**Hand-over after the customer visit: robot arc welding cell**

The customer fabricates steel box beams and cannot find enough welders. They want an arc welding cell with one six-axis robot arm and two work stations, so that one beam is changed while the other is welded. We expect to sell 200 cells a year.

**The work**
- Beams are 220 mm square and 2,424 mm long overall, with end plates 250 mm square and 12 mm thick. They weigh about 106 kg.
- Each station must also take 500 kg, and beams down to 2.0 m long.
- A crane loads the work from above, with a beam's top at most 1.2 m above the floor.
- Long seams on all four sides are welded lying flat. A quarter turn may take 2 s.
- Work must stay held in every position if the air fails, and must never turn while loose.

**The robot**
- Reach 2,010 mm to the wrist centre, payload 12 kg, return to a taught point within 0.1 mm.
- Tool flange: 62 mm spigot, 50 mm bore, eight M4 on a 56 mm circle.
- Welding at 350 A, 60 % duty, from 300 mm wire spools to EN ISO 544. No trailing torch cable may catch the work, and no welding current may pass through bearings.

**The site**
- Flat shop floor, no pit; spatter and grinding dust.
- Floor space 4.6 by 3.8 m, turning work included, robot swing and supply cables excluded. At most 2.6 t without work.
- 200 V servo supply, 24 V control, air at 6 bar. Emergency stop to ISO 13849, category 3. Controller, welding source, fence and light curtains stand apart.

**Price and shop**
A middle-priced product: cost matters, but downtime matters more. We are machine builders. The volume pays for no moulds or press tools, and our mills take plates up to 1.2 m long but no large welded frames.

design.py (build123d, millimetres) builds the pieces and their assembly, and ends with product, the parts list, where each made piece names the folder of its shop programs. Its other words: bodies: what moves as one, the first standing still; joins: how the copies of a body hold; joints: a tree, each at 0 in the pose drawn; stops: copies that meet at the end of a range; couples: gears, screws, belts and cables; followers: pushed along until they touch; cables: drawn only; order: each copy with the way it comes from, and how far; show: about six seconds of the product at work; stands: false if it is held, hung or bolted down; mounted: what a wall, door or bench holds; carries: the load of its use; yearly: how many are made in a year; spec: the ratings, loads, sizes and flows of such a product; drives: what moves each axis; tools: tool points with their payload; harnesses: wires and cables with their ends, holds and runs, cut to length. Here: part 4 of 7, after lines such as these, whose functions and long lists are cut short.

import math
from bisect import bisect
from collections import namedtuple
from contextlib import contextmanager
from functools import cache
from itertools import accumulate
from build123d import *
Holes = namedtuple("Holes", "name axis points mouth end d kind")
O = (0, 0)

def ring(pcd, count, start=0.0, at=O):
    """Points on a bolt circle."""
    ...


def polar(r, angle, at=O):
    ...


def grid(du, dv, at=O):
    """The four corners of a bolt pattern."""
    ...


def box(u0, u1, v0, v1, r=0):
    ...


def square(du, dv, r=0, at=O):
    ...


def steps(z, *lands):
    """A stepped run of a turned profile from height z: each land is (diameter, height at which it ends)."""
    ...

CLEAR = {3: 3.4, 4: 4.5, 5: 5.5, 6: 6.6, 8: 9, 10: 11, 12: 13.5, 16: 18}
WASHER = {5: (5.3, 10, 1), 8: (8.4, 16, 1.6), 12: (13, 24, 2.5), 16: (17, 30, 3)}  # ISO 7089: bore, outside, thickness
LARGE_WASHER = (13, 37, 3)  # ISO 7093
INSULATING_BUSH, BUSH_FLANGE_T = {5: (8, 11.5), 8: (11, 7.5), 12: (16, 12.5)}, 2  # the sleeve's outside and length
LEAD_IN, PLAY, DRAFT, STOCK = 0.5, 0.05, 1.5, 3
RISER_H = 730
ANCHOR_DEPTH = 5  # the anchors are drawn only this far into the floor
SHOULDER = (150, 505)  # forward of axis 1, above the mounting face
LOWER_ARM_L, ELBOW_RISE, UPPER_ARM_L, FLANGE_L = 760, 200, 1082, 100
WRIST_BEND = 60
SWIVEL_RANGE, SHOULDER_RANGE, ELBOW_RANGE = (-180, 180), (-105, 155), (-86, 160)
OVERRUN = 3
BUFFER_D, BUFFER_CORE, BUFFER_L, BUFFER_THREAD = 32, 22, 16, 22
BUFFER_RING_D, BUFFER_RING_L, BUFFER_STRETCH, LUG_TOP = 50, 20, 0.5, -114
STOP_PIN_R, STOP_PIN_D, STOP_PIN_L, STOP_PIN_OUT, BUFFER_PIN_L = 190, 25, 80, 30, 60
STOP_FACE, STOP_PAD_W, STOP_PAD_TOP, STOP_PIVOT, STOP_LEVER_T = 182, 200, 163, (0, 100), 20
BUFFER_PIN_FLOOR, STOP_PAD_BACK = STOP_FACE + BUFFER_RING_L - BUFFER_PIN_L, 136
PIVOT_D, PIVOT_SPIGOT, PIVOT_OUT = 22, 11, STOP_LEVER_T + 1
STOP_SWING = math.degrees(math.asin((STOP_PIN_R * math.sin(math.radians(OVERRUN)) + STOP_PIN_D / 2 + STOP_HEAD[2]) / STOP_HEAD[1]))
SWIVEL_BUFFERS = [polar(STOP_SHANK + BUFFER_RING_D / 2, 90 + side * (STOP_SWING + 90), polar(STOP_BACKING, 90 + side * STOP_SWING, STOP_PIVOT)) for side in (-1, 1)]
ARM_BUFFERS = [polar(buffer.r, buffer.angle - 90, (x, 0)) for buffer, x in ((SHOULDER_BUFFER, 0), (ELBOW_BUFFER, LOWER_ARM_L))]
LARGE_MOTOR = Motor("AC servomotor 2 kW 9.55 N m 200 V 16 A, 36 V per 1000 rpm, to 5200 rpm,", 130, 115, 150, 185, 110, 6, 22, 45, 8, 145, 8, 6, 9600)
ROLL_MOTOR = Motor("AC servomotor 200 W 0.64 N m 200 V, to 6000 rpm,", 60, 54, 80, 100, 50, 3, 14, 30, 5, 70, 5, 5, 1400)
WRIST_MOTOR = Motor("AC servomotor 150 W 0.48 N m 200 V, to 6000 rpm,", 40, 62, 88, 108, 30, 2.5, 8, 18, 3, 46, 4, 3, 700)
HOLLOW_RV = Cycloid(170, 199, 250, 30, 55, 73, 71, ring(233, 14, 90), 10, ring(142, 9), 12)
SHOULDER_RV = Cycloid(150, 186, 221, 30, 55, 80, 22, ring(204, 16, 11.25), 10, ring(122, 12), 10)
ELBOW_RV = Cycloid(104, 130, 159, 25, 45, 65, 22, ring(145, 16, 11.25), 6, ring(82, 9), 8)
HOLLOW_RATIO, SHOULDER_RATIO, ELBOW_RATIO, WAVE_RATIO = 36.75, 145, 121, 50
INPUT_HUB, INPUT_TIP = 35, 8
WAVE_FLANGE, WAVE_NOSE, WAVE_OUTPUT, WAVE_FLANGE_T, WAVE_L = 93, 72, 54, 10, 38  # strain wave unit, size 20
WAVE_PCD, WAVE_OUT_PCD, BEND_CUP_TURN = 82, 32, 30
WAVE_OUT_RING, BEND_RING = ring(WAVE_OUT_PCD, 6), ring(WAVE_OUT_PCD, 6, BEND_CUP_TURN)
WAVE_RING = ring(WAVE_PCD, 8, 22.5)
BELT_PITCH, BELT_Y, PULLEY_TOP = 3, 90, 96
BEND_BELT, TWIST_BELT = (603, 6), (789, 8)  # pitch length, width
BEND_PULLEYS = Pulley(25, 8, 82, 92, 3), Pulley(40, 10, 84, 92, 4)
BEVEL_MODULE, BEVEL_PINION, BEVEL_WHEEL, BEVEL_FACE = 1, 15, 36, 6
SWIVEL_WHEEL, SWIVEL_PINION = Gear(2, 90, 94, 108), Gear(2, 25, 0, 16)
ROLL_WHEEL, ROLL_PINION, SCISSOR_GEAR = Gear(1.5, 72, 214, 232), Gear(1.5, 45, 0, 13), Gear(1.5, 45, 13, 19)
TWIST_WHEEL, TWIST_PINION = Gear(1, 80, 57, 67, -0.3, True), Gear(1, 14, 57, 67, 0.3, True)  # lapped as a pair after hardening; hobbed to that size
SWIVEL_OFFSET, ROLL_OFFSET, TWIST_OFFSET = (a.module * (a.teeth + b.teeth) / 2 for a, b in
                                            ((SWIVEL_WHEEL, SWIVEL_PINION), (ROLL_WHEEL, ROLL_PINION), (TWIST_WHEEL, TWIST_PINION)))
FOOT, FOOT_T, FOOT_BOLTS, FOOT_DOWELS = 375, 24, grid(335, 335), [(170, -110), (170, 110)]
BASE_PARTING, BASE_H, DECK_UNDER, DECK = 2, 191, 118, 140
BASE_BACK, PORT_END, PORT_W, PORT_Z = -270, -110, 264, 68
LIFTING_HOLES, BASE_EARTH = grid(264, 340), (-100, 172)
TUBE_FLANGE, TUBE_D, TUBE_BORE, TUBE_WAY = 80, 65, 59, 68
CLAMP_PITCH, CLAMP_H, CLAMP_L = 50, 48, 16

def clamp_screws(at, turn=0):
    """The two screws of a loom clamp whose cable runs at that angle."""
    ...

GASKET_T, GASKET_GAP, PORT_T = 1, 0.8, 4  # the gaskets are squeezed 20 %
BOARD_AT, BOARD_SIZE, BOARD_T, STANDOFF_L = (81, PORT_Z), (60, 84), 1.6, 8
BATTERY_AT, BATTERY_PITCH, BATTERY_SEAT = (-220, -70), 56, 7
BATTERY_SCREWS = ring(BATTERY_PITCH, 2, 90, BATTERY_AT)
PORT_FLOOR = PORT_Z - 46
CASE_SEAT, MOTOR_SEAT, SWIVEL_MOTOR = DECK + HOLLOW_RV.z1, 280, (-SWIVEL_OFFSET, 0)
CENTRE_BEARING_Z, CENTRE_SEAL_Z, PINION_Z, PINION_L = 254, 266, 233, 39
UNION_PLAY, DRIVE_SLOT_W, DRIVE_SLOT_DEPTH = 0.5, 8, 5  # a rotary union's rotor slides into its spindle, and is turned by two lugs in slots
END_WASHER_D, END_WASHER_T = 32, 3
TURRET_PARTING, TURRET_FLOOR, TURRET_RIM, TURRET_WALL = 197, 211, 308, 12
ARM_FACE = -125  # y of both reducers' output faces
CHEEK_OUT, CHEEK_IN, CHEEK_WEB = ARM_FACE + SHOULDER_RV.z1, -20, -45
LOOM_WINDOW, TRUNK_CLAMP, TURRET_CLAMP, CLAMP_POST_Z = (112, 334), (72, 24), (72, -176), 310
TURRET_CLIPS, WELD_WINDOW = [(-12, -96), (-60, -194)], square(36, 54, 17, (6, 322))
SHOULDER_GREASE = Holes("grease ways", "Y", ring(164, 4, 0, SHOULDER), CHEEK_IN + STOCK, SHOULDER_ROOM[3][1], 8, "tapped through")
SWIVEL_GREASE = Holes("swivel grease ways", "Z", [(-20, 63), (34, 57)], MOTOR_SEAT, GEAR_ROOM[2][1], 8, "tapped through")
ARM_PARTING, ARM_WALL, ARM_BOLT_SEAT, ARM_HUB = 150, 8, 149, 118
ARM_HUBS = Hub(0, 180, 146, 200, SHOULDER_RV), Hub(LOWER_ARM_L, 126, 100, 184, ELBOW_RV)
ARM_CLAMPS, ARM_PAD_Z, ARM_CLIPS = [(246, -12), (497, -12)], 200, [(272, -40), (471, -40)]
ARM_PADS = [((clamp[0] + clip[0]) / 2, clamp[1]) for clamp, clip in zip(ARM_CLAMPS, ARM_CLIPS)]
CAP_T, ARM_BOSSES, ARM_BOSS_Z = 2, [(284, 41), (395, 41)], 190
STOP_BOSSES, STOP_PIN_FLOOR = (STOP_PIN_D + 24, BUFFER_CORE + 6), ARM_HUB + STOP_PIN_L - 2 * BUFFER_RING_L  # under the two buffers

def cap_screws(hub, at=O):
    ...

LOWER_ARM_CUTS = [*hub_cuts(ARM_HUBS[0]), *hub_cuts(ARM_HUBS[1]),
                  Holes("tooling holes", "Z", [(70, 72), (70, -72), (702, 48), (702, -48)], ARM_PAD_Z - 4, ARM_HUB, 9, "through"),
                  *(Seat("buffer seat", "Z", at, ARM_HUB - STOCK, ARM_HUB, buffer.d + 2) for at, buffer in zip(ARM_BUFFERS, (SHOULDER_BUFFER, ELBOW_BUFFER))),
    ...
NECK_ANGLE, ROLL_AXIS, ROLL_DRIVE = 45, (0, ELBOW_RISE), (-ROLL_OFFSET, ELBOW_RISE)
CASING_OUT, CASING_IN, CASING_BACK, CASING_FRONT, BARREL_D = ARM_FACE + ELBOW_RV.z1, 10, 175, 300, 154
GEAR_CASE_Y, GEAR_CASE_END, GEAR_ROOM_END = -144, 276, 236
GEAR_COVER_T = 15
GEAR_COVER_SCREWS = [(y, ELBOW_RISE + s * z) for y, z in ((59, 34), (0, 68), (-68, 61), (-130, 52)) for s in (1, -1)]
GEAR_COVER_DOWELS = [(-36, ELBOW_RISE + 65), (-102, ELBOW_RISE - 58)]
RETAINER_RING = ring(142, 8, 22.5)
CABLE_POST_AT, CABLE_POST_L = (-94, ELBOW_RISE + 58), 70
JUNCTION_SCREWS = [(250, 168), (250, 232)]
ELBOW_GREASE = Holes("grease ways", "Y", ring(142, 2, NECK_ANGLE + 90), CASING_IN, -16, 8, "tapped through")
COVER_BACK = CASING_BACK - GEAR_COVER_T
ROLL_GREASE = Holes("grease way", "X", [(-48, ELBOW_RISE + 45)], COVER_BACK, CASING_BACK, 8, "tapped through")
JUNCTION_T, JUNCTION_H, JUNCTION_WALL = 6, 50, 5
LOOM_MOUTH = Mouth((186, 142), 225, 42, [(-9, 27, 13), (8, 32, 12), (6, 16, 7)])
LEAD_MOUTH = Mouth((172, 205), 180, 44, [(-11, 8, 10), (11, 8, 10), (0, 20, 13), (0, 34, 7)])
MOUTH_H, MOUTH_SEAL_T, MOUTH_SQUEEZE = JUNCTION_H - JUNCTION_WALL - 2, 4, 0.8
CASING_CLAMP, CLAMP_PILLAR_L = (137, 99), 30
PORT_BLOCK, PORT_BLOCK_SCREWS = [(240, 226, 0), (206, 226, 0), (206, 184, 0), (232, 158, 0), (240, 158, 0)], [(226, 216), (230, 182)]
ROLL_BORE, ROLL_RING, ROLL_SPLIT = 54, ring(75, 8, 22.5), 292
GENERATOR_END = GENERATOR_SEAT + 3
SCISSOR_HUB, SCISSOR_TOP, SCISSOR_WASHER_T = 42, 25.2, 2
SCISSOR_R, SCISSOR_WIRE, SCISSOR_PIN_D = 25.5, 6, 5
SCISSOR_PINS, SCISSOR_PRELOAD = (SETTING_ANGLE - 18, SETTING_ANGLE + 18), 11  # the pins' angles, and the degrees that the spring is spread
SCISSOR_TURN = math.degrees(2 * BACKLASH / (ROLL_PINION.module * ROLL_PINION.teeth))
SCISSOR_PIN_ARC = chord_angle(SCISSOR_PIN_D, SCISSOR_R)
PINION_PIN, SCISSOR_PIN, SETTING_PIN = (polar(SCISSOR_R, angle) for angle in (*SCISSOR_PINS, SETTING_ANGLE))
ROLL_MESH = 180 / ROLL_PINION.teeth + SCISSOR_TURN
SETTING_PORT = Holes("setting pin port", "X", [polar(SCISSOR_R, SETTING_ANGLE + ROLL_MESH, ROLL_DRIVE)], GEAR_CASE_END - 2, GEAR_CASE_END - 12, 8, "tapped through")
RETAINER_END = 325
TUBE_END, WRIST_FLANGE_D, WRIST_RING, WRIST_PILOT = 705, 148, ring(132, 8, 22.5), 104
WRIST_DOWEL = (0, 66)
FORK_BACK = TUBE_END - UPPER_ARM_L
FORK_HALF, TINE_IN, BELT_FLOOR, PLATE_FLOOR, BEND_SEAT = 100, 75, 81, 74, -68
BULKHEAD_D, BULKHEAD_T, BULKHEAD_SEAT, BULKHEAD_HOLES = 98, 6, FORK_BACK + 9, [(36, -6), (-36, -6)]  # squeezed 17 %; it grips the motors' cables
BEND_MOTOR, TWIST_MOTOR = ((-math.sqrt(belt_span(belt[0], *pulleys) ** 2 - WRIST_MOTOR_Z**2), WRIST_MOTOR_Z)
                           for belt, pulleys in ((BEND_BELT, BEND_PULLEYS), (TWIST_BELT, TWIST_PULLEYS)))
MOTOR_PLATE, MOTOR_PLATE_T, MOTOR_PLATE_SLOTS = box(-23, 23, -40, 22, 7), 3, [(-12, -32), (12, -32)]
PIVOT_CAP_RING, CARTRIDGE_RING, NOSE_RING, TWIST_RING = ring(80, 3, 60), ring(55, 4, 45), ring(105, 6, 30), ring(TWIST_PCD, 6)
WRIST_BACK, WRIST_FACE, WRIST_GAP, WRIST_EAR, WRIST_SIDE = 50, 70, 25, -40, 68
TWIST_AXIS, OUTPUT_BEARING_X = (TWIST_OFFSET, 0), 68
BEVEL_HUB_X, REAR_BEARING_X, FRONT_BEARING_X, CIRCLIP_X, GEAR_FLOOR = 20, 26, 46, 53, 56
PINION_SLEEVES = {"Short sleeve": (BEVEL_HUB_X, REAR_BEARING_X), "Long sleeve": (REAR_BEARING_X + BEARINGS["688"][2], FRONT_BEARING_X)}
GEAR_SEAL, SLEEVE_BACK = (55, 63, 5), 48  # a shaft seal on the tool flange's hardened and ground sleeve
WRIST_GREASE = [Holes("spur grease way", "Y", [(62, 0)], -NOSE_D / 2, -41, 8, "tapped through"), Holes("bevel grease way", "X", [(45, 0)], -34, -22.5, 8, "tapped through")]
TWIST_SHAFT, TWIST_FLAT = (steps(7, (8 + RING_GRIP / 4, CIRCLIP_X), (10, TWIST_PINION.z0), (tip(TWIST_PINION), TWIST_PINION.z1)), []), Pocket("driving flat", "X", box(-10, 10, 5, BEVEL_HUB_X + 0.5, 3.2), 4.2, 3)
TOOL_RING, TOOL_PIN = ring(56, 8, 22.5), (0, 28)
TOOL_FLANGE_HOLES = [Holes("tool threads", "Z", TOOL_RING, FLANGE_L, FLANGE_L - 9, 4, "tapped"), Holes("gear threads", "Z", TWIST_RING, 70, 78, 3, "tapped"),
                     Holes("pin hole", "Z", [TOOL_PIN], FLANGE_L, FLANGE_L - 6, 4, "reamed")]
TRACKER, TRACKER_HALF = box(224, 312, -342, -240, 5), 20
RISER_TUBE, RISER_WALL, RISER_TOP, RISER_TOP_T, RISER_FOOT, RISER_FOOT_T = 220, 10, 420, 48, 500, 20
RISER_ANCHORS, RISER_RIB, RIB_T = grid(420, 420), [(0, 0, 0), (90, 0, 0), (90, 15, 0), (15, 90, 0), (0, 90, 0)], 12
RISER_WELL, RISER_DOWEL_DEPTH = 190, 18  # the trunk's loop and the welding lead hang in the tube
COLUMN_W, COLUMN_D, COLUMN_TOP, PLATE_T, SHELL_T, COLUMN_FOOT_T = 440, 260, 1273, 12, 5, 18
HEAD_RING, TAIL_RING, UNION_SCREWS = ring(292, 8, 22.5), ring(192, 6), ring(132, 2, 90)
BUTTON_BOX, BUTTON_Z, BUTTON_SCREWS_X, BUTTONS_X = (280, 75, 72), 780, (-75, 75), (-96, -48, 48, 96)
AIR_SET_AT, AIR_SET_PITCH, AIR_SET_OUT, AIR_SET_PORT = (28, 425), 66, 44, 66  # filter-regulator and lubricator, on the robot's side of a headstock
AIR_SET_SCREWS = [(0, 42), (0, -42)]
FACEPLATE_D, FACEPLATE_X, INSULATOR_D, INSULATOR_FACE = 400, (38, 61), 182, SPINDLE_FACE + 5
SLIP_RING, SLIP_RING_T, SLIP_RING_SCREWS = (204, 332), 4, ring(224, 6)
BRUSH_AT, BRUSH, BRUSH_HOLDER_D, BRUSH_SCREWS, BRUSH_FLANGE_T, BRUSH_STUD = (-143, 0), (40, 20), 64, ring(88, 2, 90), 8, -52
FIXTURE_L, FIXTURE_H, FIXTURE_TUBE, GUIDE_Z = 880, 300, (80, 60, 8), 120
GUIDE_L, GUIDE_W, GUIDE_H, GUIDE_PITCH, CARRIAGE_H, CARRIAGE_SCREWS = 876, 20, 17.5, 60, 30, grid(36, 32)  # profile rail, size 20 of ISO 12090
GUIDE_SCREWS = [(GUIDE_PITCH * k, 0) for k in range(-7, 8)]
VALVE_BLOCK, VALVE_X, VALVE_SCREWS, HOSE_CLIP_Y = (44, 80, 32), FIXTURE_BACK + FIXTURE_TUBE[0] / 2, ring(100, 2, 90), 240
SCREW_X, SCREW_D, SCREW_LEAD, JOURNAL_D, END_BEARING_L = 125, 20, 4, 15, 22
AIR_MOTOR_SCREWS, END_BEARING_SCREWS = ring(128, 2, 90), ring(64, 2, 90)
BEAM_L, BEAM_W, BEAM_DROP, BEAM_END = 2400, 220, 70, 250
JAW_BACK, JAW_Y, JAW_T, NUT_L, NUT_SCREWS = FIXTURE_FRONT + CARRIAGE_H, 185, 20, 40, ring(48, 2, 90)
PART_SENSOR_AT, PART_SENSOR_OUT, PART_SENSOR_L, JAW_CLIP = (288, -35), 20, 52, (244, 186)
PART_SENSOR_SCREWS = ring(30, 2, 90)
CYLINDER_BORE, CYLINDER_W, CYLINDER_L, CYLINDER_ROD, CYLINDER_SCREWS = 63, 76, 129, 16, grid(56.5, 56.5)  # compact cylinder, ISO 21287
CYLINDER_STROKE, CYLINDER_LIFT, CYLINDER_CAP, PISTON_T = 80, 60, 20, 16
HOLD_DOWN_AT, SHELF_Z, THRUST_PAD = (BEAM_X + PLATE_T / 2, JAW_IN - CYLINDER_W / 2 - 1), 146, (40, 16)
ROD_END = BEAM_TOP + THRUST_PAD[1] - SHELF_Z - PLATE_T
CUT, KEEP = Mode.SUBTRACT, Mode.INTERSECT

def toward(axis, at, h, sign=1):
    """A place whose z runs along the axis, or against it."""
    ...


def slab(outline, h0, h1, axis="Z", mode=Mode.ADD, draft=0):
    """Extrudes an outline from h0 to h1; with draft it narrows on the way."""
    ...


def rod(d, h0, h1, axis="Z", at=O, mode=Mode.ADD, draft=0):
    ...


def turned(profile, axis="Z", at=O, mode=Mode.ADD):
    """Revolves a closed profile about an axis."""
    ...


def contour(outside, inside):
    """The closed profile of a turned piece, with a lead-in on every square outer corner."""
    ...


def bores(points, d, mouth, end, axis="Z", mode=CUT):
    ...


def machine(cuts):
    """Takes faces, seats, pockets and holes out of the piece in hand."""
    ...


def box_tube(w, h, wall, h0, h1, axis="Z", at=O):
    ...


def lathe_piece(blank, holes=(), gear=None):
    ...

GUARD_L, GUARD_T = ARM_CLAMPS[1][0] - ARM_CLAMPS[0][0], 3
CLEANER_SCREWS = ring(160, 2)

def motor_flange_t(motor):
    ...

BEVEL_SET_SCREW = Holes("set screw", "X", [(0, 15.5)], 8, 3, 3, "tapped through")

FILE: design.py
@cache
def make_spatter_shield():
    with BuildPart() as shield:
        slab([(224, -322, 0), (221, -322, 0), (221, -340, 0), (202, -378, 0), (212, -380, 0), (224, -346, 0)], -TRACKER_HALF + 1, TRACKER_HALF - 1, "Y")
    return shield.part


@cache
def make_torch_cleaner():
    with BuildPart() as cleaner:
        slab(square(184, 120, 8), 0, 8)
        slab(box(-20, 68, -55, 55, 6), 8, 84)
        slab(box(-68, -28, -40, 40, 4), 8, 96)
        slab([(-48, 70, 0), (-38, 96, 0), (-58, 96, 0)], -40, 40, "Y", CUT)
        rod(12, 84, 112, at=(4, 0))
        bores(CLEANER_SCREWS, CLEAR[8], 8, 0)
    return cleaner.part


@cache
def make_eyebolt():
    with BuildPart() as eye:
        with Locations(toward("Y", (0, 32), 0)):
            Torus(21, 6)
        turned([(0, -18), (12, -18), (12, 0), (30, 0), (30, 5), (18, 13), (0, 13)])
    return eye.part


@cache
def make_terminal_box():
    with BuildPart() as case:
        slab(square(112, 30, 4), 0, 3)
        slab(square(72, 110, 4), 0, 104)
        slab(square(75, 113, 5), 104, 112)
        bores(ring(96, 2), CLEAR[5], 3, 0)
    return case.part


@cache
def make_button_box():
    length, depth, height = BUTTON_BOX
    with BuildPart() as case:
        slab(square(length, height, 6), 3, depth)
        slab(square(length - 6, height - 6, 3), 6, depth - 3, mode=CUT)
        slab(box(-90, 90, -60, 0, 5), 0, 3)
        bores([(u, -50) for u in BUTTON_SCREWS_X], CLEAR[5], 3, 0)
        bores([(u, depth / 2) for u in BUTTONS_X], 22, height / 2, height / 2 - 3, "Y")
        rod(28, height / 2, height / 2 + 3, "Y", (0, depth / 2), draft=30)  # blanking plug
        bores(grid(length - 24, depth - 20, (0, depth / 2 + 1.5)), 7, height / 2 + 2, height / 2, "Y", Mode.ADD)  # lid screws
        for side in (1, -1):
            rod(22, side * length / 2, side * (length / 2 - 1.5), "X", (0, depth / 2), CUT)  # knock-outs
        with BuildPart(mode=CUT):  # the lid's seam
            slab(box(-length / 2, length / 2, 3, depth), height / 2 - 14, height / 2 - 13, "Y")
            slab(box(1 - length / 2, length / 2 - 1, 4, depth - 1), height / 2 - 14, height / 2 - 13, "Y", CUT)
    return case.part


@cache
def make_button():
    with BuildPart() as button:
        turned([(0, -35), (22, -35), (22, 0), (29, 0), (29, 9), (23, 10), (23, 17), (18, 20), (0, 20)])
    return button.part


@cache
def make_stop_button():
    with BuildPart() as button:
        turned([(0, -50), *steps(-50, (22, 0), (29, 7), (18, 12), (30, 19)), (24, 23), (0, 24)])
    return button.part


@cache
def make_air_set():
    filter_at, oiler_at = ring(AIR_SET_PITCH, 2, 180, (0, AIR_SET_OUT))
    with BuildPart() as air_set:
        slab(square(16, 100, 4), 0, 3)
        slab(square(12, 44, 2), 3, AIR_SET_OUT + 20)
        rod(22, -AIR_SET_PORT, AIR_SET_PORT, "X", (0, AIR_SET_OUT))
        for at in (filter_at, oiler_at):
            slab(square(53, 53, 8, at), -22, 22, "Y")
            turned([(0, -118), (10, -118), (10, -110), (34, -110), (40, -104), (40, -40), (46, -38), (46, -22), (0, -22)], "Y", at)
        turned([(0, 22), *steps(22, (42, 44), (36, 76)), (30, 80), (0, 80)], "Y", filter_at)  # regulator knob
        rod(18, 22, 46, "Y", oiler_at, draft=4)  # sight dome
        rod(40, AIR_SET_OUT, AIR_SET_OUT + 46, at=(filter_at[0], 0))  # gauge
        bores(AIR_SET_SCREWS, CLEAR[5], 3, 0)
    return air_set.part


UNION_RINGS_D, UNION_LEAD_ANGLE = 36, 120
UNION_LEAD = (*polar(UNION_RINGS_D / 2, UNION_LEAD_ANGLE), 82)


@cache
def make_union_body():
    with BuildPart() as union:
        slab([(0, -66, 9), (26, 0, 18), (0, 66, 9), (-26, 0, 18)], 0, 6)
        turned([(0, 0), *steps(0, (88, 6), (60, 56), (UNION_RINGS_D, 90)), (0, 90)])
        turned([(0, 0), *steps(0, (36 + PLAY, 20), (44 + PLAY, 48)), (0, 48)], mode=CUT)
        bores(UNION_SCREWS, CLEAR[6], 6, 0)
    return union.part


@cache
def make_union_rotor():
    with BuildPart() as rotor:
        turned(contour(steps(-16, (TUBE_BORE - UNION_PLAY, -1), (36, 20 + PLAY), (44, 48 - PLAY)), []))
        slab(square(TUBE_D - 1, DRIVE_SLOT_W - 2 * PLAY, 1), -1.5, UNION_PLAY - 1 - DRIVE_SLOT_DEPTH)
    return rotor.part


@cache
def make_lock_nut():
    return lathe_piece((steps(0, (98, 13), (86, 16)), steps(0, (75, 16))))


@cache
def make_earth_brush():
    with BuildPart() as brush:  # two brushes on a common stud
        for side in (1, -1):
            slab(square(*BRUSH, 0, (0, side * (BRUSH[1] / 2 + 1))), -20, FACEPLATE_X[0] - SLIP_RING_T)
        turned([(0, BRUSH_STUD - 18), *steps(BRUSH_STUD - 18, (10, BRUSH_STUD), (24, BRUSH_STUD + 7), (14, -28), (50, -20)), (0, -20)])
    return brush.part


@cache
def make_brush_holder():
    with BuildPart() as holder:
        rod(BRUSH_HOLDER_D, BRUSH_STUD + 7, 24)
        slab([(*BRUSH_SCREWS[0], 9), (0, 0, BRUSH_HOLDER_D / 2 + 2), (*BRUSH_SCREWS[1], 9), (0, 0, BRUSH_HOLDER_D / 2 + 2)], 0, BRUSH_FLANGE_T)
        bores(BRUSH_SCREWS, CLEAR[6], BRUSH_FLANGE_T, 0)
        add(make_earth_brush(), mode=CUT)
    return holder.part


CYLINDER_THREADS = Holes("mounting threads", "Z", CYLINDER_SCREWS, 0, 16, 8, "tapped through")
ROD_THREAD = Holes("rod thread", "Z", [O], ROD_END, ROD_END + 16, 10, "tapped through")
PORT_VALVE = (20, 44, 18)  # a check valve on each cylinder's own ports holds it down even if its hose burns through
PORT_PITCH, CYLINDER_PORTS = 14, (-CYLINDER_W / 2 - PORT_VALVE[2] - 8, 0, 84)
VALVE_OUTLET = (0, 26, VALVE_BLOCK[2] + 8)
GAUGE_PORT = Holes("gauge port", "Y", [(0, 21)], VALVE_BLOCK[1] / 2, VALVE_BLOCK[1] / 2 - 7, 10, "tapped through")  # beyond the block's check valves: it has the pressure of the hoses, which feed a cylinder that leaks
VALVE_CLIP_THREAD = Holes("clip thread", "X", [(0, 24)], VALVE_BLOCK[0] / 2, -VALVE_BLOCK[0] / 2, 5, "tapped through")
SENSOR_SLOT = (3, 5, 34)  # depth, width, pitch
PISTON_Z = CYLINDER_CAP + CYLINDER_STROKE - CYLINDER_LIFT
PISTON_SWITCH_H = 8


@cache
def make_clamp_cylinder():
    with BuildPart() as cylinder:
        slab(square(CYLINDER_W, CYLINDER_W, 9), 0, CYLINDER_L)
        with Locations((0, 0, CYLINDER_L / 2)), PolarLocations(CYLINDER_W / 2, 4), GridLocations(1, SENSOR_SLOT[2], 1, 2):
            Box(2 * SENSOR_SLOT[0], SENSOR_SLOT[1], CYLINDER_L, mode=CUT)
        slab(square(*PORT_VALVE[:2], 3, CYLINDER_PORTS[1:]), -CYLINDER_W / 2, -CYLINDER_W / 2 - PORT_VALVE[2], "X")
        bores(ring(PORT_PITCH, 2, 90, CYLINDER_PORTS[1:]), 12, CYLINDER_PORTS[0], -CYLINDER_W / 2, "X", Mode.ADD)
        turned([(0, 0), *steps(0, (CYLINDER_ROD + PLAY, CYLINDER_CAP), (CYLINDER_BORE, CYLINDER_CAP + PISTON_T + CYLINDER_STROKE)), (0, CYLINDER_CAP + PISTON_T + CYLINDER_STROKE)], mode=CUT)
        bores(CYLINDER_SCREWS, 11, CYLINDER_L, CYLINDER_L - 5)
        machine([CYLINDER_THREADS])
    return cylinder.part


@cache
def make_clamp_rod():
    return lathe_piece((steps(ROD_END, (CYLINDER_ROD, PISTON_Z), (CYLINDER_BORE - PLAY, PISTON_Z + PISTON_T)), []), [ROD_THREAD])


@cache
def make_piston_switch():
    """It is slid to where the piston stops on the work: a piston that stays up, or runs past because the work is missing, leaves it open."""
    with BuildPart() as switch:
        slab(square(SENSOR_SLOT[1], 26, 1), 0, SENSOR_SLOT[0] + 2)
        rod(8, SENSOR_SLOT[0], PISTON_SWITCH_H)
    return switch.part


PART_SENSOR_THREADS = Holes("mounting threads", "Z", PART_SENSOR_SCREWS, 0, 12, 5, "tapped through")


@cache
def make_part_sensor():
    with BuildPart() as sensor:
        slab(square(24, 42, 3), 0, PART_SENSOR_OUT + 13)
        rod(18, -PART_SENSOR_L / 2, PART_SENSOR_L / 2, "X", (0, PART_SENSOR_OUT))
        machine([PART_SENSOR_THREADS])
    return sensor.part


@cache
def make_thrust_pad():
    d, t = THRUST_PAD
    with BuildPart() as pad:
        turned([(0, -t), (d, -t), (d, -t / 2), (CYLINDER_ROD + 4, 0), (10, 0), (10, 12), (0, 12)])
    return pad.part


@cache
def make_valve_block():
    width, length, height = VALVE_BLOCK
    with BuildPart() as block:
        slab(square(width, length, 3), 0, height)
        slab([(*p, 9) for p in VALVE_SCREWS], 0, 4)
        bores(grid(PORT_PITCH, 2 * VALVE_OUTLET[1]), 12, VALVE_OUTLET[2], height, mode=Mode.ADD)
        bores(VALVE_SCREWS, CLEAR[5], 4, 0)
        machine([GAUGE_PORT, VALVE_CLIP_THREAD])
    return block.part


SWITCH_L = 34


@cache
def make_pressure_switch():
    with BuildPart() as switch:
        with BuildSketch():
            RegularPolygon(11, 6, major_radius=False)
        extrude(amount=8)
        turned([(0, -6), *steps(-6, (10, 8), (21.8, SWITCH_L)), (0, SWITCH_L)])
    return switch.part


@cache
def make_guide_rail():
    with BuildPart() as rail:
        slab(square(GUIDE_L, GUIDE_W), 0, GUIDE_H)
        bores([(side * GUIDE_W / 2, 11) for side in (1, -1)], 6, -GUIDE_L / 2, GUIDE_L / 2, "X")
        bores(GUIDE_SCREWS, 6, GUIDE_H, 0)
        bores(GUIDE_SCREWS, 9.5, GUIDE_H, 9)
    return rail.part


CARRIAGE_THREADS = Holes("top threads", "Z", CARRIAGE_SCREWS, CARRIAGE_H, CARRIAGE_H - 10, 5, "tapped through")
NUT_THREADS = Holes("top threads", "Z", NUT_SCREWS, JAW_BACK - SCREW_X, JAW_BACK - SCREW_X - 16, 8, "tapped through")


@cache
def make_carriage():
    with BuildPart() as carriage:
        slab(square(77, 44, 3), 4.6, CARRIAGE_H)
        slab(square(80, GUIDE_W + PLAY), 0, GUIDE_H + PLAY, mode=CUT)
        bores([(side * GUIDE_W / 2, 11) for side in (1, -1)], 6 - PLAY, -38, 38, "X", Mode.ADD)
        machine([CARRIAGE_THREADS])
    return carriage.part


DRIVE_END, DRIVE_FLAT = FIXTURE_L / 2 + PLATE_T + 24, 6


@cache
def make_lead_screw():
    shoulder = FIXTURE_L / 2 - END_BEARING_L
    with BuildPart() as screw:
        turned(contour(steps(-FIXTURE_L / 2, (JOURNAL_D, -shoulder), (SCREW_D, shoulder), (JOURNAL_D, DRIVE_END)), []))
        slab(box(DRIVE_FLAT, 10, -10, 10), DRIVE_END - 26, DRIVE_END, mode=CUT)
    return screw.part


@cache
def make_lead_nut():
    with BuildPart() as nut:
        slab(square(NUT_L, 66, 3), -22, JAW_BACK - SCREW_X)
        rod(SCREW_D + 2 * PLAY, -NUT_L, NUT_L, "X", mode=CUT)
        machine([NUT_THREADS])
    return nut.part


@cache
def make_flange_bearing(inner):
    with BuildPart() as unit:
        if inner:
            rod(24, 1, END_BEARING_L)
        else:
            slab([(0, -32, 10), (10, 0, 14), (0, 32, 10), (-10, 0, 14)], 0, 10)
            rod(46, 0, END_BEARING_L)
            bores(END_BEARING_SCREWS, CLEAR[8], 10, 0)
        rod(JOURNAL_D if inner else 24 + 2 * PLAY, 0, END_BEARING_L, mode=CUT)
    return unit.part


AIR_PORTS, SILENCERS = [(82, 30, 42), (82, -30, 42)], [(82, 38), (82, -38)]
EXHAUST_THREADS = Holes("exhaust ports", "Z", SILENCERS, 84, 74, 12, "tapped through")

@cache
def make_air_motor():
    with BuildPart() as motor:
        slab([(0, -64, 12), (20, 0, 24), (0, 64, 12), (-20, 0, 24)], 0, 10)
        turned([(0, 0), *steps(0, (84, 36), (104, 92), (110, 104)), (48, 108), (42, 128), (0, 128)])
        for points, h in ((ring(90, 6, 30), 101), ([O], 124)):  # cover screws and the hub's end screw, in counterbores
            bores(points, 11, h + 7, h)
            bores(points, 8.5, h + 3.5, h, mode=Mode.ADD)
            bores(points, 4, h + 3.5, h + 1)
        slab(box(38, 98, -30, 30, 5), 26, 84)  # port block
        slab(box(68, 96, -52, 52, 5), 56, 84)
        turned([(0, 0), *steps(0, (30 + PLAY, 40), (70 + PLAY, 88)), (0, 88)], mode=CUT)
        bores(AIR_MOTOR_SCREWS, CLEAR[8], 10, 0)
        machine([EXHAUST_THREADS])
    return motor.part


@cache
def make_air_rotor():
    with BuildPart() as rotor:
        turned([(0, 1), *steps(1, (30, 40 + PLAY), (70, 88 - PLAY)), (0, 88 - PLAY)])
        rod(JOURNAL_D, 1, 25, mode=CUT)
        slab(box(DRIVE_FLAT, 10, -7, 7), 1, 25)
    return rotor.part


@cache
def make_silencer():
    with BuildPart() as silencer:
        with BuildSketch():
            RegularPolygon(12, 6, major_radius=False)
        extrude(amount=8)
        turned([(0, -8), (12, -8), (12, 8), (22, 8), (15, 36), (0, 36)])
    return silencer.part


@cache
def make_beam():
    with BuildPart() as beam:
        box_tube(BEAM_W, BEAM_W, 6, -BEAM_L / 2, BEAM_L / 2, "X")
        for side in (1, -1):
            slab(square(BEAM_END, BEAM_END, 14), side * BEAM_L / 2, side * (BEAM_L / 2 + PLATE_T), "X")
        bores([(550 * k, -50) for k in range(-2, 3)], 14, -BEAM_W / 2 - 14, -BEAM_W / 2, "Y", Mode.ADD)
    return beam.part


# ======== Where each copy sits, in the order of assembly

PLACES, BODIES, ORDER, JOINS = {}, {"ground": []}, [[]], []
JOINTS, COUPLES, DRIVES, STOPS, FOLLOWERS = [], [], [], [], []
FITTINGS = {}  # studs and clips, by the lead that they take
UP, DOWN = (0, 0, 1), (0, 0, -1)
SHOP_FLOOR = Pos(0, 0, ANCHOR_DEPTH)
ROBOT = SHOP_FLOOR * Pos(0, 0, RISER_H)
AXIS_2 = ROBOT * Pos(SHOULDER[0], 0, SHOULDER[1])
ARM = AXIS_2 * Location(Plane((0, 0, 0), x_dir=UP, z_dir=(0, -1, 0)))
AXIS_3 = AXIS_2 * Pos(0, 0, LOWER_ARM_L)
AXIS_4 = AXIS_3 * toward("X", ROLL_AXIS, 0)
FORK = AXIS_3 * Pos(UPPER_ARM_L, 0, ELBOW_RISE)
WRIST = FORK * Rot(0, WRIST_BEND, 0)
AXIS_6 = WRIST * toward("X", O, 0)
TRUNK_D, LOOM_D, WRIST_LOOM_D, WELD_CABLE_D, TRACKER_CABLE_D = 24, 20, 12, 15, 6


def point(place, local=(0, 0, 0)):
    return [round(v, 3) for v in (place * Pos(*local)).position]


def heading(place, local=UP):
    return [round(v, 5) for v in (place * Pos(*local)).position - place.position]


def lift(h):
    return Pos(0, 0, h)


def twist(angle):
    return Rot(0, 0, angle)


def copy(piece, carrier, place):
    PLACES.setdefault(piece, []).append(place)
    name = f"{piece}-{len(PLACES[piece])}"
    BODIES.setdefault(carrier, []).append(name)
    return name


def seat_of(name):
    piece, number = name.rsplit("-", 1)
    return PLACES[piece][int(number) - 1]


def step(names, way, travel=200):
    ORDER[-1].append({"put": list(names), "from": way, "travel": travel} if ORDER[-1] else {"put": list(names)})


def put(piece, carrier, *places, way=UP, on=(), by="weld", travel=200):
    """One step: copies of a piece come in along a direction of their first place, and are joined to those named."""
    names = [copy(piece, carrier, place) for place in places]
    step(names, heading(places[0], way), travel)
    JOINS.extend([name, other, by] for name in names for other in on)
    return names[0] if len(names) == 1 else names


def unit(place, way, *parts, travel=200):
    """One step: the parts (piece, body, turn) of a bought unit go in together."""
    names = [copy(piece, carrier, place * twist(turn)) for piece, carrier, turn in parts]
    step(names, heading(place, way), travel)
    return names


@contextmanager
def group(name, way, travel=300):
    """What is put inside is built on the bench, and then goes in as one."""
    ORDER.append([])
    yield
    built = ORDER.pop()
    ORDER[-1] += [{"group": name, "steps": built}, {"put": ["@" + name], "from": list(way), "travel": travel}]


def screws(m, length, carrier, place, points, h, axis="Z", sign=1, singly=False, travel=10):
    seats = [place * toward(axis, p, h, sign) for p in points]
    for lot in [[seat] for seat in seats] if singly else [seats]:
        put(f"Screw M{m}x{length}", carrier, *lot, travel=length + travel)


def washer_screws(m, length, carrier, place, points, h, axis="Z", sign=1, bushed=None):
    """Screws with captive washers. bushed: the copy into which insulating bushes are pressed for them."""
    if bushed:
        put(f"Insulating bush M{m}", carrier, *[place * toward(axis, p, h, sign) for p in points], on=[bushed], by="press", travel=20)
        h += sign * BUSH_FLANGE_T
    put(f"Washer screw M{m}x{length}", carrier, *[place * toward(axis, p, h + sign * WASHER[m][2], sign) for p in points], travel=length + 10)


def lip_seal(bore, carrier, place, back, grease, way, housing):
    """A shaft seal with its back at that height; its open side looks toward the grease, up (1) or down (-1)."""
    put(f"Lip seal {bore}", carrier, place * toward("Z", O, back, grease), way=(0, 0, way[2] * grease), on=[housing], by="press")


def buffer(carrier, place):
    _, sleeve = unit(place, UP, ("Buffer core", carrier, 0), ("Buffer sleeve", carrier, 0))
    screws(12, 35, carrier, place, [O], BUFFER_L)
    return sleeve


def buffer_rings(carrier, place, count, pin):
    return [put("Buffer ring", carrier, place * lift(k * BUFFER_RING_L), on=[pin], by="press") for k in range(count)][0]


def overrun_stops(joint, travel, *pair):
    STOPS.extend({"joint": joint, "at": limit + math.copysign(OVERRUN, limit), "between": list(pair)} for limit in travel)


def bearing(name, place, way, inner, outer, housing=None):
    rings = unit(place, way, (f"Bearing {name} inner", inner, 0), (f"Bearing {name} outer", outer, 0))
    if housing:
        JOINS.append([rings[1], housing, "press"])
    return rings[0]


def servo(size, carrier, axis, place, turn=0, rotor_turn=0):
    stator, _, _, rotor = unit(place, DOWN, *[(f"{size} motor {part}", carrier, turn) for part in ("stator", "brake", "encoder")], (f"{size} motor rotor", f"{axis} rotor", rotor_turn))
    hinge(f"{axis} rotor", carrier, f"{axis} rotor", place * lift(-4))
    return stator, rotor


def hinge(name, on, moves, place, travel=None, **words):
    JOINTS.append({"name": name, "type": "hinge", "on": on, "moves": moves, "at": point(place), "axis": heading(place), **({"range": list(travel)} if travel else {}), **words})


def couple(follows, drive, ratio, follower, driver, **words):
    COUPLES.append({"follows": follows, "drive": drive, **({"ratio": ratio} if ratio else {}), "between": [follower, driver], **words})


def drive(joint, motor, rated, peak, speed, brake=True, **words):
    DRIVES.append({"joint": joint, "by": list(motor), "rated": rated, "peak": peak, "speed": speed, "brake": brake, **words})


def hollow_reducer(kind, axis, place, housing, case_body, carrier_body, sense):
    lip_seal(65, case_body, place, CENTRE_SEAL_Z + 10, -1, DOWN, housing)
    with group(f"{axis} reducer", heading(place, DOWN)):
        _, carrier = unit(place * lift(DECK), DOWN, (f"{kind} reducer case", case_body, 0), (f"{kind} reducer carrier", carrier_body, 0))
        with group(f"{axis} gear and bearing", heading(place)):  # the bare gear stands on the anvil while the inner ring is pressed on; the outer ring slides into the housing
            gear = put(f"{kind} centre gear", f"{axis} centre gear", place * lift(DECK) * twist(180))
            JOINS.append([bearing("6816", place * lift(CENTRE_BEARING_Z), UP, f"{axis} centre gear", case_body), gear, "press"])
    screws(10, 40, case_body, place, HOLLOW_RV.case_ring, DECK + HOLLOW_RV.z0, sign=-1)
    hinge(f"{axis} centre gear", case_body, f"{axis} centre gear", place * lift(CENTRE_BEARING_Z + 5))
    couple(f"{axis} centre gear", axis, sense * HOLLOW_RATIO, gear, carrier, unit=True)
    return gear


def pinion_motor(kind, axis, place, case_body, gear, wheel, pinion, turn):
    shaft, gap = place * Pos(*SWIVEL_MOTOR), 180 / pinion.teeth
    with group(f"{axis} motor", heading(place)):
        motor = servo("Large", case_body, axis, shaft * toward("Z", O, MOTOR_SEAT, -1), turn, -gap)
        driver = put(f"{kind} pinion", f"{axis} rotor", shaft * lift(PINION_Z) * twist(gap), way=DOWN)
        put("End washer", f"{axis} rotor", shaft * lift(PINION_Z - END_WASHER_T), way=DOWN)
        screws(6, 20, f"{axis} rotor", shaft, [O], PINION_Z - END_WASHER_T, sign=-1)
    screws(8, 25, case_body, shaft, ring(LARGE_MOTOR.pcd, 4, 45), MOTOR_SEAT + motor_flange_t(LARGE_MOTOR))
    couple(f"{axis} rotor", f"{axis} centre gear", wheel.teeth / pinion.teeth, driver, gear)
    return motor


def solid_reducer(kind, size, axis, place, rv, ratio, motor_face, screw_lengths, housing, case_body, carrier_body, turn):
    """Axis 2 or 3: reducer from one side, input seal and motor from the other."""
    _, carrier, gear = unit(place, DOWN, (f"{kind} reducer case", case_body, 0), (f"{kind} reducer carrier", carrier_body, -90), (f"{kind} input gear", f"{axis} rotor", 0))
    screws(rv.case_screw, screw_lengths[0], case_body, place, rv.case_ring, rv.z0, sign=-1)
    lip_seal(35, case_body, place, motor_face - 10, -1, UP, housing)
    motor = servo(size, case_body, axis, place * toward("Z", O, motor_face, -1), turn)
    screws(8, 25, case_body, place, ring(LARGE_MOTOR.pcd, 4, 45 + turn), motor_face + motor_flange_t(LARGE_MOTOR))
    screws(6, screw_lengths[1], f"{axis} rotor", place, [O], INPUT_TIP, sign=-1)
    couple(f"{axis} rotor", axis, ratio, gear, carrier, unit=True)
    return motor


def grease_plugs(carrier, place, ways):
    """A nipple takes a plug's place while the room is filled."""
    sign = math.copysign(1, ways.mouth - ways.end)
    put("Grease plug", carrier, *[place * toward(ways.axis, p, ways.mouth - sign / 2, sign) for p in ways.points], travel=300)


def loom_clamp(piece, carrier, place, length=60, way=UP, travel=10):
    name = put(piece, carrier, place, way=way, travel=250)
    screws(5, length, carrier, place, clamp_screws(O), CLAMP_H, travel=travel)
    return name


def clip(bore, carrier, place, length=12):
    name = put(f"Clip {bore}", carrier, place)
    screws(5, length, carrier, place, [O], 2)
    return name


def build_riser():
    foot = put("Riser foot", "ground", SHOP_FLOOR)
    tube = put("Riser tube", "ground", SHOP_FLOOR, on=[foot])
    top = put("Riser top", "ground", SHOP_FLOOR * lift(RISER_H - RISER_TOP_T), on=[tube])
    for end, h, sign in ((foot, RISER_FOOT_T, -1), (top, RISER_H - RISER_TOP_T, 1)):
        for angle in (0, 90, 180, 270):
            put("Gusset", "ground", SHOP_FLOOR * twist(angle) * toward("Y", (RISER_TUBE / 2, h), -sign * RIB_T / 2, sign), way=(1, 0, 0), on=[end, tube])
    put("Riser anchor", "ground", *[SHOP_FLOOR * Pos(*p, RISER_FOOT_T) for p in RISER_ANCHORS])
    put("Dowel 12x30", "ground", *[ROBOT * Pos(*p, -RISER_DOWEL_DEPTH) for p in FOOT_DOWELS], on=[top], by="press")


PORT = ROBOT * toward("X", O, BASE_BACK - GASKET_GAP - PORT_T)
BOARD = PORT * Pos(*BOARD_AT, PORT_T + STANDOFF_L)


def build_swivel():
    with group("swivel", UP):
        put("Base", "ground", ROBOT)
        FITTINGS["robot earth"] = put("Earth stud", "ground", ROBOT * Pos(*BASE_EARTH, FOOT_T))
        put("Guide tube", "ground", ROBOT, on=["Base-1"], by="press")
        with group("turret", UP):
            turret = put("Turret", "turret", ROBOT)
            gear = hollow_reducer("Swivel", "swivel", ROBOT, turret, "turret", "ground", 1)
            pin = put("Stop pin", "turret", ROBOT * Pos(-STOP_PIN_R, 0, TURRET_PARTING - STOP_PIN_OUT), way=DOWN, on=[turret], by="press")
        screws(12, 40, "ground", ROBOT, HOLLOW_RV.out_ring, DECK_UNDER, sign=-1)
        put("Battery pack", "ground", ROBOT * Pos(*BATTERY_AT, PORT_FLOOR), way=(-1, 0, 0))
        screws(4, 20, "ground", ROBOT, BATTERY_SCREWS, BATTERY_SEAT, sign=-1)
    washer_screws(16, 55, "ground", ROBOT, FOOT_BOLTS, FOOT_T)
    put("Tube liner", "ground", ROBOT, on=["Guide tube-1"], by="press", travel=550)
    grease_plugs("turret", ROBOT, SWIVEL_GREASE)
    motor = pinion_motor("Swivel", "swivel", ROBOT, "turret", gear, SWIVEL_WHEEL, SWIVEL_PINION, 180)
    FITTINGS["trunk turret"] = loom_clamp("Trunk clamp", "turret", ROBOT * Pos(*TRUNK_CLAMP, CLAMP_POST_Z))
    loom_clamp("Loom clamp", "turret", ROBOT * Pos(*TURRET_CLAMP, CLAMP_POST_Z) * twist(90))
    for name, at, turn in zip(("weld turret", "weld rim"), TURRET_CLIPS, (-90, 145)):
        FITTINGS[name] = clip(WELD_CABLE_D, "turret", ROBOT * Pos(*at, CLAMP_POST_Z) * twist(turn))
    hinge("swivel", "ground", "turret", ROBOT * lift(DECK + 40), SWIVEL_RANGE)
    drive("swivel", motor, 980, 2450, 210)  # 132:1, 4630 rpm; the reducer sets the torque
    pivot = ROBOT * toward("X", STOP_PIVOT, STOP_FACE)
    put("Pivot sleeve", "ground", pivot * lift(-PIVOT_SPIGOT))
    lever = put("Stop lever", "stop lever", pivot * lift((PIVOT_OUT - STOP_LEVER_T) / 2))
    put("Large washer", "ground", pivot * lift(PIVOT_OUT))
    screws(12, 60, "ground", pivot, [O], PIVOT_OUT + LARGE_WASHER[2])
    hinge("stop lever", "ground", "stop lever", pivot * lift(PIVOT_OUT / 2), (-STOP_SWING, STOP_SWING))
    for side, at in zip((-1, 1), SWIVEL_BUFFERS):
        post = put("Buffer pin", "ground", ROBOT * toward("X", at, BUFFER_PIN_FLOOR), on=["Base-1"], by="press")
        STOPS.append({"joint": "stop lever", "at": side * STOP_SWING, "between": [lever, buffer_rings("ground", ROBOT * toward("X", at, STOP_FACE), 1, post)]})
    FOLLOWERS.append({"joint": "stop lever", "between": [lever, pin], "pushed": True})  # at 183 degrees either way the pin has the lever hard on a buffer


def build_lower_arm():
    shoulder, elbow = AXIS_2 * toward("Y", O, ARM_FACE), AXIS_3 * toward("Y", O, ARM_FACE)
    grease_plugs("turret", ROBOT, SHOULDER_GREASE)
    motor = solid_reducer("Shoulder", "Large", "shoulder", shoulder, SHOULDER_RV, SHOULDER_RATIO, CHEEK_IN - ARM_FACE, (40, 65), "Turret-1", "turret", "lower arm", 90)
    with group("lower arm", heading(ARM)):
        arm = put("Lower arm", "lower arm", ARM)
        pin = put("Stop pin", "lower arm", ARM * toward("Z", ARM_BUFFERS[0], STOP_PIN_FLOOR, -1), on=[arm], by="press")
        seats = [ARM * toward("Z", at, ARM_HUB, -1) for at in ARM_BUFFERS]
        buffers = buffer_rings("lower arm", seats[0], 2, pin), buffer("lower arm", seats[1])
    screws(10, 40, "lower arm", ARM, SHOULDER_RV.out_ring, ARM_BOLT_SEAT)
    hinge("shoulder", "turret", "lower arm", shoulder * lift(40), SHOULDER_RANGE)
    overrun_stops("shoulder", SHOULDER_RANGE, buffers[0], "Turret-1")
    drive("shoulder", motor, 1170, 3060, 210)  # 145:1 at 85 %, 5075 rpm
    with group("elbow", (0, 1, 0)):
        casing = put("Elbow casing", "casing", AXIS_3)
        grease_plugs("casing", AXIS_3, ELBOW_GREASE)
        motor = solid_reducer("Elbow", "Elbow", "elbow", elbow, ELBOW_RV, ELBOW_RATIO, CASING_IN - ARM_FACE, (35, 95), casing, "casing", "lower arm", -NECK_ANGLE)
    screws(8, 40, "lower arm", ARM * Pos(LOWER_ARM_L, 0), ELBOW_RV.out_ring, ARM_BOLT_SEAT)
    hinge("elbow", "lower arm", "casing", AXIS_3 * toward("Y", O, ARM_FACE + 35, -1), ELBOW_RANGE)
    overrun_stops("elbow", ELBOW_RANGE, casing, buffers[1])
    drive("elbow", motor, 410, 1030, 220)  # 121:1, 4440 rpm; the reducer sets the torque
    for cap, hub in zip(("Shoulder cap", "Elbow cap"), ARM_HUBS):
        put(cap, "lower arm", ARM * Pos(hub.x, 0, hub.top))
        screws(4, 10, "lower arm", ARM, cap_screws(hub, (hub.x, 0)), hub.top + CAP_T)
    put("Loom clamp", "lower arm", *[ARM * Pos(*at, ARM_PAD_Z) for at in ARM_CLAMPS])
    for name, at in zip(("weld low", "weld high"), ARM_CLIPS):
        FITTINGS[name] = clip(WELD_CABLE_D, "lower arm", ARM * Pos(*at, ARM_PAD_Z) * twist(180))
    guard = ARM * Pos(*ARM_CLAMPS[0], ARM_PAD_Z + CLAMP_H) * Pos(GUARD_L / 2, 0)
    put("Loom guard", "lower arm", guard)
    screws(5, 60, "lower arm", guard, grid(GUARD_L, CLAMP_PITCH), GUARD_T)


def build_upper_arm():
    bearing("RB9016", AXIS_4 * lift(CASING_FRONT - 16), UP, "upper arm", "casing")  # shim foils give the outer ring its nip
    retainer = put("Bearing retainer", "casing", AXIS_4)
    screws(5, 16, "casing", AXIS_4, RETAINER_RING, 306)
    lip_seal(100, "casing", AXIS_4, RETAINER_END, -1, UP, retainer)
    shaft = put("Roll shaft", "upper arm", AXIS_4, way=DOWN)
    put("Seal track", "upper arm", AXIS_4)
    put("Upper arm", "upper arm", AXIS_4)
    screws(8, 95, "upper arm", AXIS_4, ROLL_RING, ROLL_WHEEL.z0, sign=-1)
    put("Dowel 5x16", "casing", *[AXIS_3 * toward("X", p, CASING_BACK + 8, -1) for p in GEAR_COVER_DOWELS], on=["Elbow casing-1"], by="press")
    wave = AXIS_3 * toward("X", ROLL_DRIVE, CASING_BACK)
    output = wave * twist(ROLL_MESH) * lift(WAVE_L)
    loose = output * twist(-2 * SCISSOR_TURN)
    with group("roll drive", (-1, 0, 0)):
        cover = put("Gear cover", "casing", AXIS_3)
        grease_plugs("casing", AXIS_3, ROLL_GREASE)
        lip_seal(60, "casing", AXIS_4, COVER_BACK + 1, 1, DOWN, cover)
        _, cup, cam = unit(wave, UP, ("Roll circular spline", "casing", 0), ("Roll flexspline", "roll pinion", ROLL_MESH), ("Roll wave generator", "roll rotor", 0))
        screws(5, 20, "casing", wave, WAVE_RING, WAVE_FLANGE_T)
        motor = servo("Roll", "casing", "roll", wave * lift(-GEAR_COVER_T), 90)
        screws(5, 16, "casing", wave, ring(ROLL_MOTOR.pcd, 4, 45), -GEAR_COVER_T - motor_flange_t(ROLL_MOTOR), sign=-1)
        screws(ROLL_MOTOR.end_screw, 12, "roll rotor", wave, [O], GENERATOR_END, travel=40)
        with group("scissor pinion", heading(output)):
            pinion = put("Roll pinion", "roll pinion", output)
            put("Long scissor pin", "roll pinion", output * Pos(*PINION_PIN, ROLL_PINION.z1 - 8), on=[pinion], by="press")
            scissor = put("Scissor gear", "roll pinion", loose)
            put("Short scissor pin", "roll pinion", loose * Pos(*SCISSOR_PIN, SCISSOR_GEAR.z0), on=[scissor], by="press")
            put("Scissor spring", "roll pinion", loose * twist(SCISSOR_PINS[1] + SCISSOR_PIN_ARC / 2) * lift(SCISSOR_GEAR.z1 + SCISSOR_WIRE / 2))
        put("Scissor washer", "roll pinion", output * lift(SCISSOR_TOP))
        screws(6, 35, "roll pinion", output, WAVE_OUT_RING, SCISSOR_TOP + SCISSOR_WASHER_T)
    screws(5, 25, "casing", AXIS_3, GEAR_COVER_SCREWS, COVER_BACK, "X", -1)
    grease_plugs("casing", AXIS_3, SETTING_PORT)
    put("Cable post", "casing", AXIS_3 * toward("X", CABLE_POST_AT, COVER_BACK, -1))
    FITTINGS["wrist post"] = clip(WRIST_LOOM_D, "casing", AXIS_3 * toward("X", CABLE_POST_AT, COVER_BACK - CABLE_POST_L, -1) * twist(180))
    hinge("roll", "casing", "upper arm", AXIS_4 * lift(ROLL_SPLIT), (-150, 150))
    hinge("roll pinion", "casing", "roll pinion", wave * lift(28))
    couple("roll pinion", "roll", -ROLL_WHEEL.teeth / ROLL_PINION.teeth, pinion, shaft)
    couple("roll rotor", "roll pinion", -WAVE_RATIO, cam, cup, unit=True)
    drive("roll", motor, 35, 105, 435)  # 80:1 at 70 %, 5800 rpm
    side = AXIS_3 * toward("Y", O, GEAR_CASE_Y, -1)
    put("Junction plate", "casing", side)
    screws(6, 16, "casing", side, JUNCTION_SCREWS, JUNCTION_T)
    put("Multi-port connector", "casing", side * lift(JUNCTION_T))
    screws(4, 12, "casing", side, PORT_BLOCK_SCREWS, JUNCTION_T + 8)
    for piece, mouth in (("Loom seal", LOOM_MOUTH), ("Lead seal", LEAD_MOUTH)):
        put(piece, "casing", side * Pos(*mouth.at, JUNCTION_T) * twist(mouth.angle) * toward("X", O, -MOUTH_SEAL_T / 2), way=(0, 1, 0), on=["Junction plate-1"], by="glue")
    put("Clamp pillar", "casing", *[side * Pos(*p, JUNCTION_T) for p in clamp_screws(CASING_CLAMP, NECK_ANGLE)])
    loom_clamp("Loom clamp", "casing", side * Pos(*CASING_CLAMP, JUNCTION_T + CLAMP_PILLAR_L) * twist(NECK_ANGLE), 55)


def belt_drive(kind, axis, side, at, belt, shaft_place):
    """A wrist motor on its plate, with both pulleys and the belt, in one tine."""
    shaft = FORK * toward("Y", at, 0, side)
    seat = FORK * toward("Y", at, side * PLATE_FLOOR + (side > 0) * MOTOR_PLATE_T, -1)
    with group(f"{axis} motor", (0, side, 0)):
        motor = servo("Wrist", "upper arm", axis, shaft * lift(PLATE_FLOOR), -90 * side)
        put("Motor plate", "upper arm", seat, way=(0, 0, -side))
        screws(4, 8, "upper arm", shaft, ring(WRIST_MOTOR.pcd, 4, 45), PLATE_FLOOR + MOTOR_PLATE_T)
        small = put(f"{kind} motor pulley", f"{axis} rotor", shaft)
        screws(3, 10, f"{axis} rotor", shaft, [O], BEND_PULLEYS[0].seat + 2)
    screws(4, 10, "upper arm", FORK, [(at[0] + u, at[1] + v) for u, v in MOTOR_PLATE_SLOTS], side * (PLATE_FLOOR + MOTOR_PLATE_T), "Y", side)
    large = put(f"{kind} pulley", f"{axis} input", shaft_place)
    screws(4, 12, f"{axis} input", shaft_place, [O], BEND_PULLEYS[1].seat + 2)
    band = copy(f"{kind} belt", "upper arm", FORK * toward("Y", O, side * BELT_Y + belt[1] / 2, -1))
    ORDER[-1].append({"put": [band], "in_place": "wound"})  # the endless belt is slipped on with the motor slid in, then tensioned
    couple(f"{axis} rotor", f"{axis} input", None, small, large, belt=band)
    return motor


def build_wrist():
    across, spur = WRIST * toward("Y", O, 0), WRIST * toward("X", TWIST_AXIS, 0)
    bend = FORK * toward("Y", O, 0)
    with group("wrist", (1, 0, 0)):
        fork = put("Fork", "upper arm", FORK)
        put("Dowel 5x16", "upper arm", FORK * toward("X", WRIST_DOWEL, FORK_BACK + 9, -1), on=[fork], by="press")
        wave = bend * lift(BEND_SEAT - WAVE_FLANGE_T)
        with group("wrist body", heading(AXIS_6)):
            housing = put("Wrist body", "wrist", WRIST)
            races = []
            for name, (sleeve, (_, h)) in zip(("688", "608"), PINION_SLEEVES.items()):
                put(sleeve, "twist pinion", spur)
                races.append(bearing(name, spur * lift(h), UP, "twist pinion", "wrist", housing))
            put("Circlip", "wrist", spur * lift(CIRCLIP_X), on=[housing], by="snap")
            lip_seal(GEAR_SEAL[0], "wrist", AXIS_6, GEAR_FLOOR - GEAR_SEAL[2], 1, UP, housing)
            for way in WRIST_GREASE:
                grease_plugs("wrist", WRIST, way)
        _, cup, cam = unit(wave, DOWN, ("Bend circular spline", "upper arm", 0), ("Bend flexspline", "wrist", BEND_CUP_TURN), ("Bend wave generator", "bend input", 0))
        screws(5, 20, "upper arm", wave, WAVE_RING, 0, sign=-1)
        screws(6, 16, "wrist", across, BEND_RING, -WRIST_GAP - 6, travel=150)
        put("Sealing cap", "wrist", across * lift(WRIST_GAP), on=[housing], by="press")
        wheel = put("Bevel wheel", "twist pinion", spur, way=(1, 0, 0))
        pinion = put("Twist pinion", "twist pinion", spur, on=races, by="press")
        put("Set screw M3x4", "twist pinion", spur * toward("X", BEVEL_SET_SCREW.points[0], TWIST_FLAT.floor + 4))
        with group("output shaft", heading(AXIS_6)):
            flange = put("Tool flange", "flange", AXIS_6)
            put("Dowel 4x10", "flange", AXIS_6 * Pos(*TOOL_PIN, TOOL_FLANGE_HOLES[-1].end), on=[flange], by="press")
            bearing("CRBS708", AXIS_6 * lift(OUTPUT_BEARING_X), DOWN, "flange", "wrist")
            gear = put("Twist gear", "flange", AXIS_6 * twist(180 / TWIST_WHEEL.teeth), way=DOWN)
            screws(3, 16, "flange", AXIS_6, TWIST_RING, 61, sign=-1)
        nose = put("Wrist nose", "wrist", AXIS_6)
        screws(4, 16, "wrist", AXIS_6, NOSE_RING, 78)
        lip_seal(70, "wrist", AXIS_6, 93, -1, UP, nose)
        put("Cartridge shim", "wrist", across * lift(WRIST_SIDE))
        with group("bevel cartridge", (0, 1, 0)):
            cartridge = put("Bevel cartridge", "wrist", across)
            JOINS.append([bearing("6806", bend * lift(TINE_IN), UP, "wrist", "upper arm"), cartridge, "press"])
            bevel_place = across * twist(180 / BEVEL_PINION)
            # The pinion stands head down on the anvil for both bearings. The first is pressed on by its inner ring, then into the cartridge by its outer;
            # a flat ram takes both rings of the second, so no force passes the balls
            with group("bevel pinion", heading(across, DOWN)):
                bevel = put("Bevel pinion", "twist input", bevel_place * lift(TWIST_OFFSET))
                JOINS.append([bearing("6800", across * lift(WRIST_SIDE), UP, "twist input", "wrist", cartridge), bevel, "press"])
            JOINS.append([bearing("6800", across * lift(79), UP, "twist input", "wrist", cartridge), bevel, "press"])
            put("Pinion key", "twist input", bevel_place * lift(TWIST_OFFSET), way=(1, 0, 0), on=[bevel], by="press")
        screws(3, 10, "wrist", across, CARTRIDGE_RING, 71)
        put("Pivot cap", "upper arm", bend)
        screws(4, 8, "upper arm", bend, PIVOT_CAP_RING, 83.5)
        bend_motor = belt_drive("Bend", "bend", -1, BEND_MOTOR, BEND_BELT, FORK * toward("Y", O, 0, -1))
        twist_motor = belt_drive("Twist", "twist", 1, TWIST_MOTOR, TWIST_BELT, bevel_place)
        put("Fork bulkhead", "upper arm", FORK * toward("X", O, BULKHEAD_SEAT - BULKHEAD_T + 0.5), way=DOWN, on=["Fork-1"], by="press")
    screws(6, 25, "upper arm", AXIS_4, WRIST_RING, TUBE_END - 12, sign=-1, singly=True)
    hinge("bend", "upper arm", "wrist", bend, (-90 - WRIST_BEND, 135 - WRIST_BEND))
    hinge("bend input", "upper arm", "bend input", wave)
    couple("bend input", "bend", -WAVE_RATIO, cam, cup, unit=True)
    drive("bend", bend_motor, 26, 73, 435)  # 80:1 at 70 %, 5800 rpm
    hinge("twist", "wrist", "flange", AXIS_6 * lift(OUTPUT_BEARING_X + 4), (-210, 210))
    hinge("twist pinion", "wrist", "twist pinion", spur * lift(40))
    hinge("twist input", "wrist", "twist input", across * lift(TINE_IN))
    couple("twist pinion", "twist", -TWIST_WHEEL.teeth / TWIST_PINION.teeth, pinion, gear)
    couple("twist input", "twist pinion", -BEVEL_WHEEL / BEVEL_PINION, bevel, wheel)
    drive("twist", twist_motor, 15, 36, 700, **{"with": "bend"})  # 49:1, 5760 rpm; the bevel pinion sets the torque
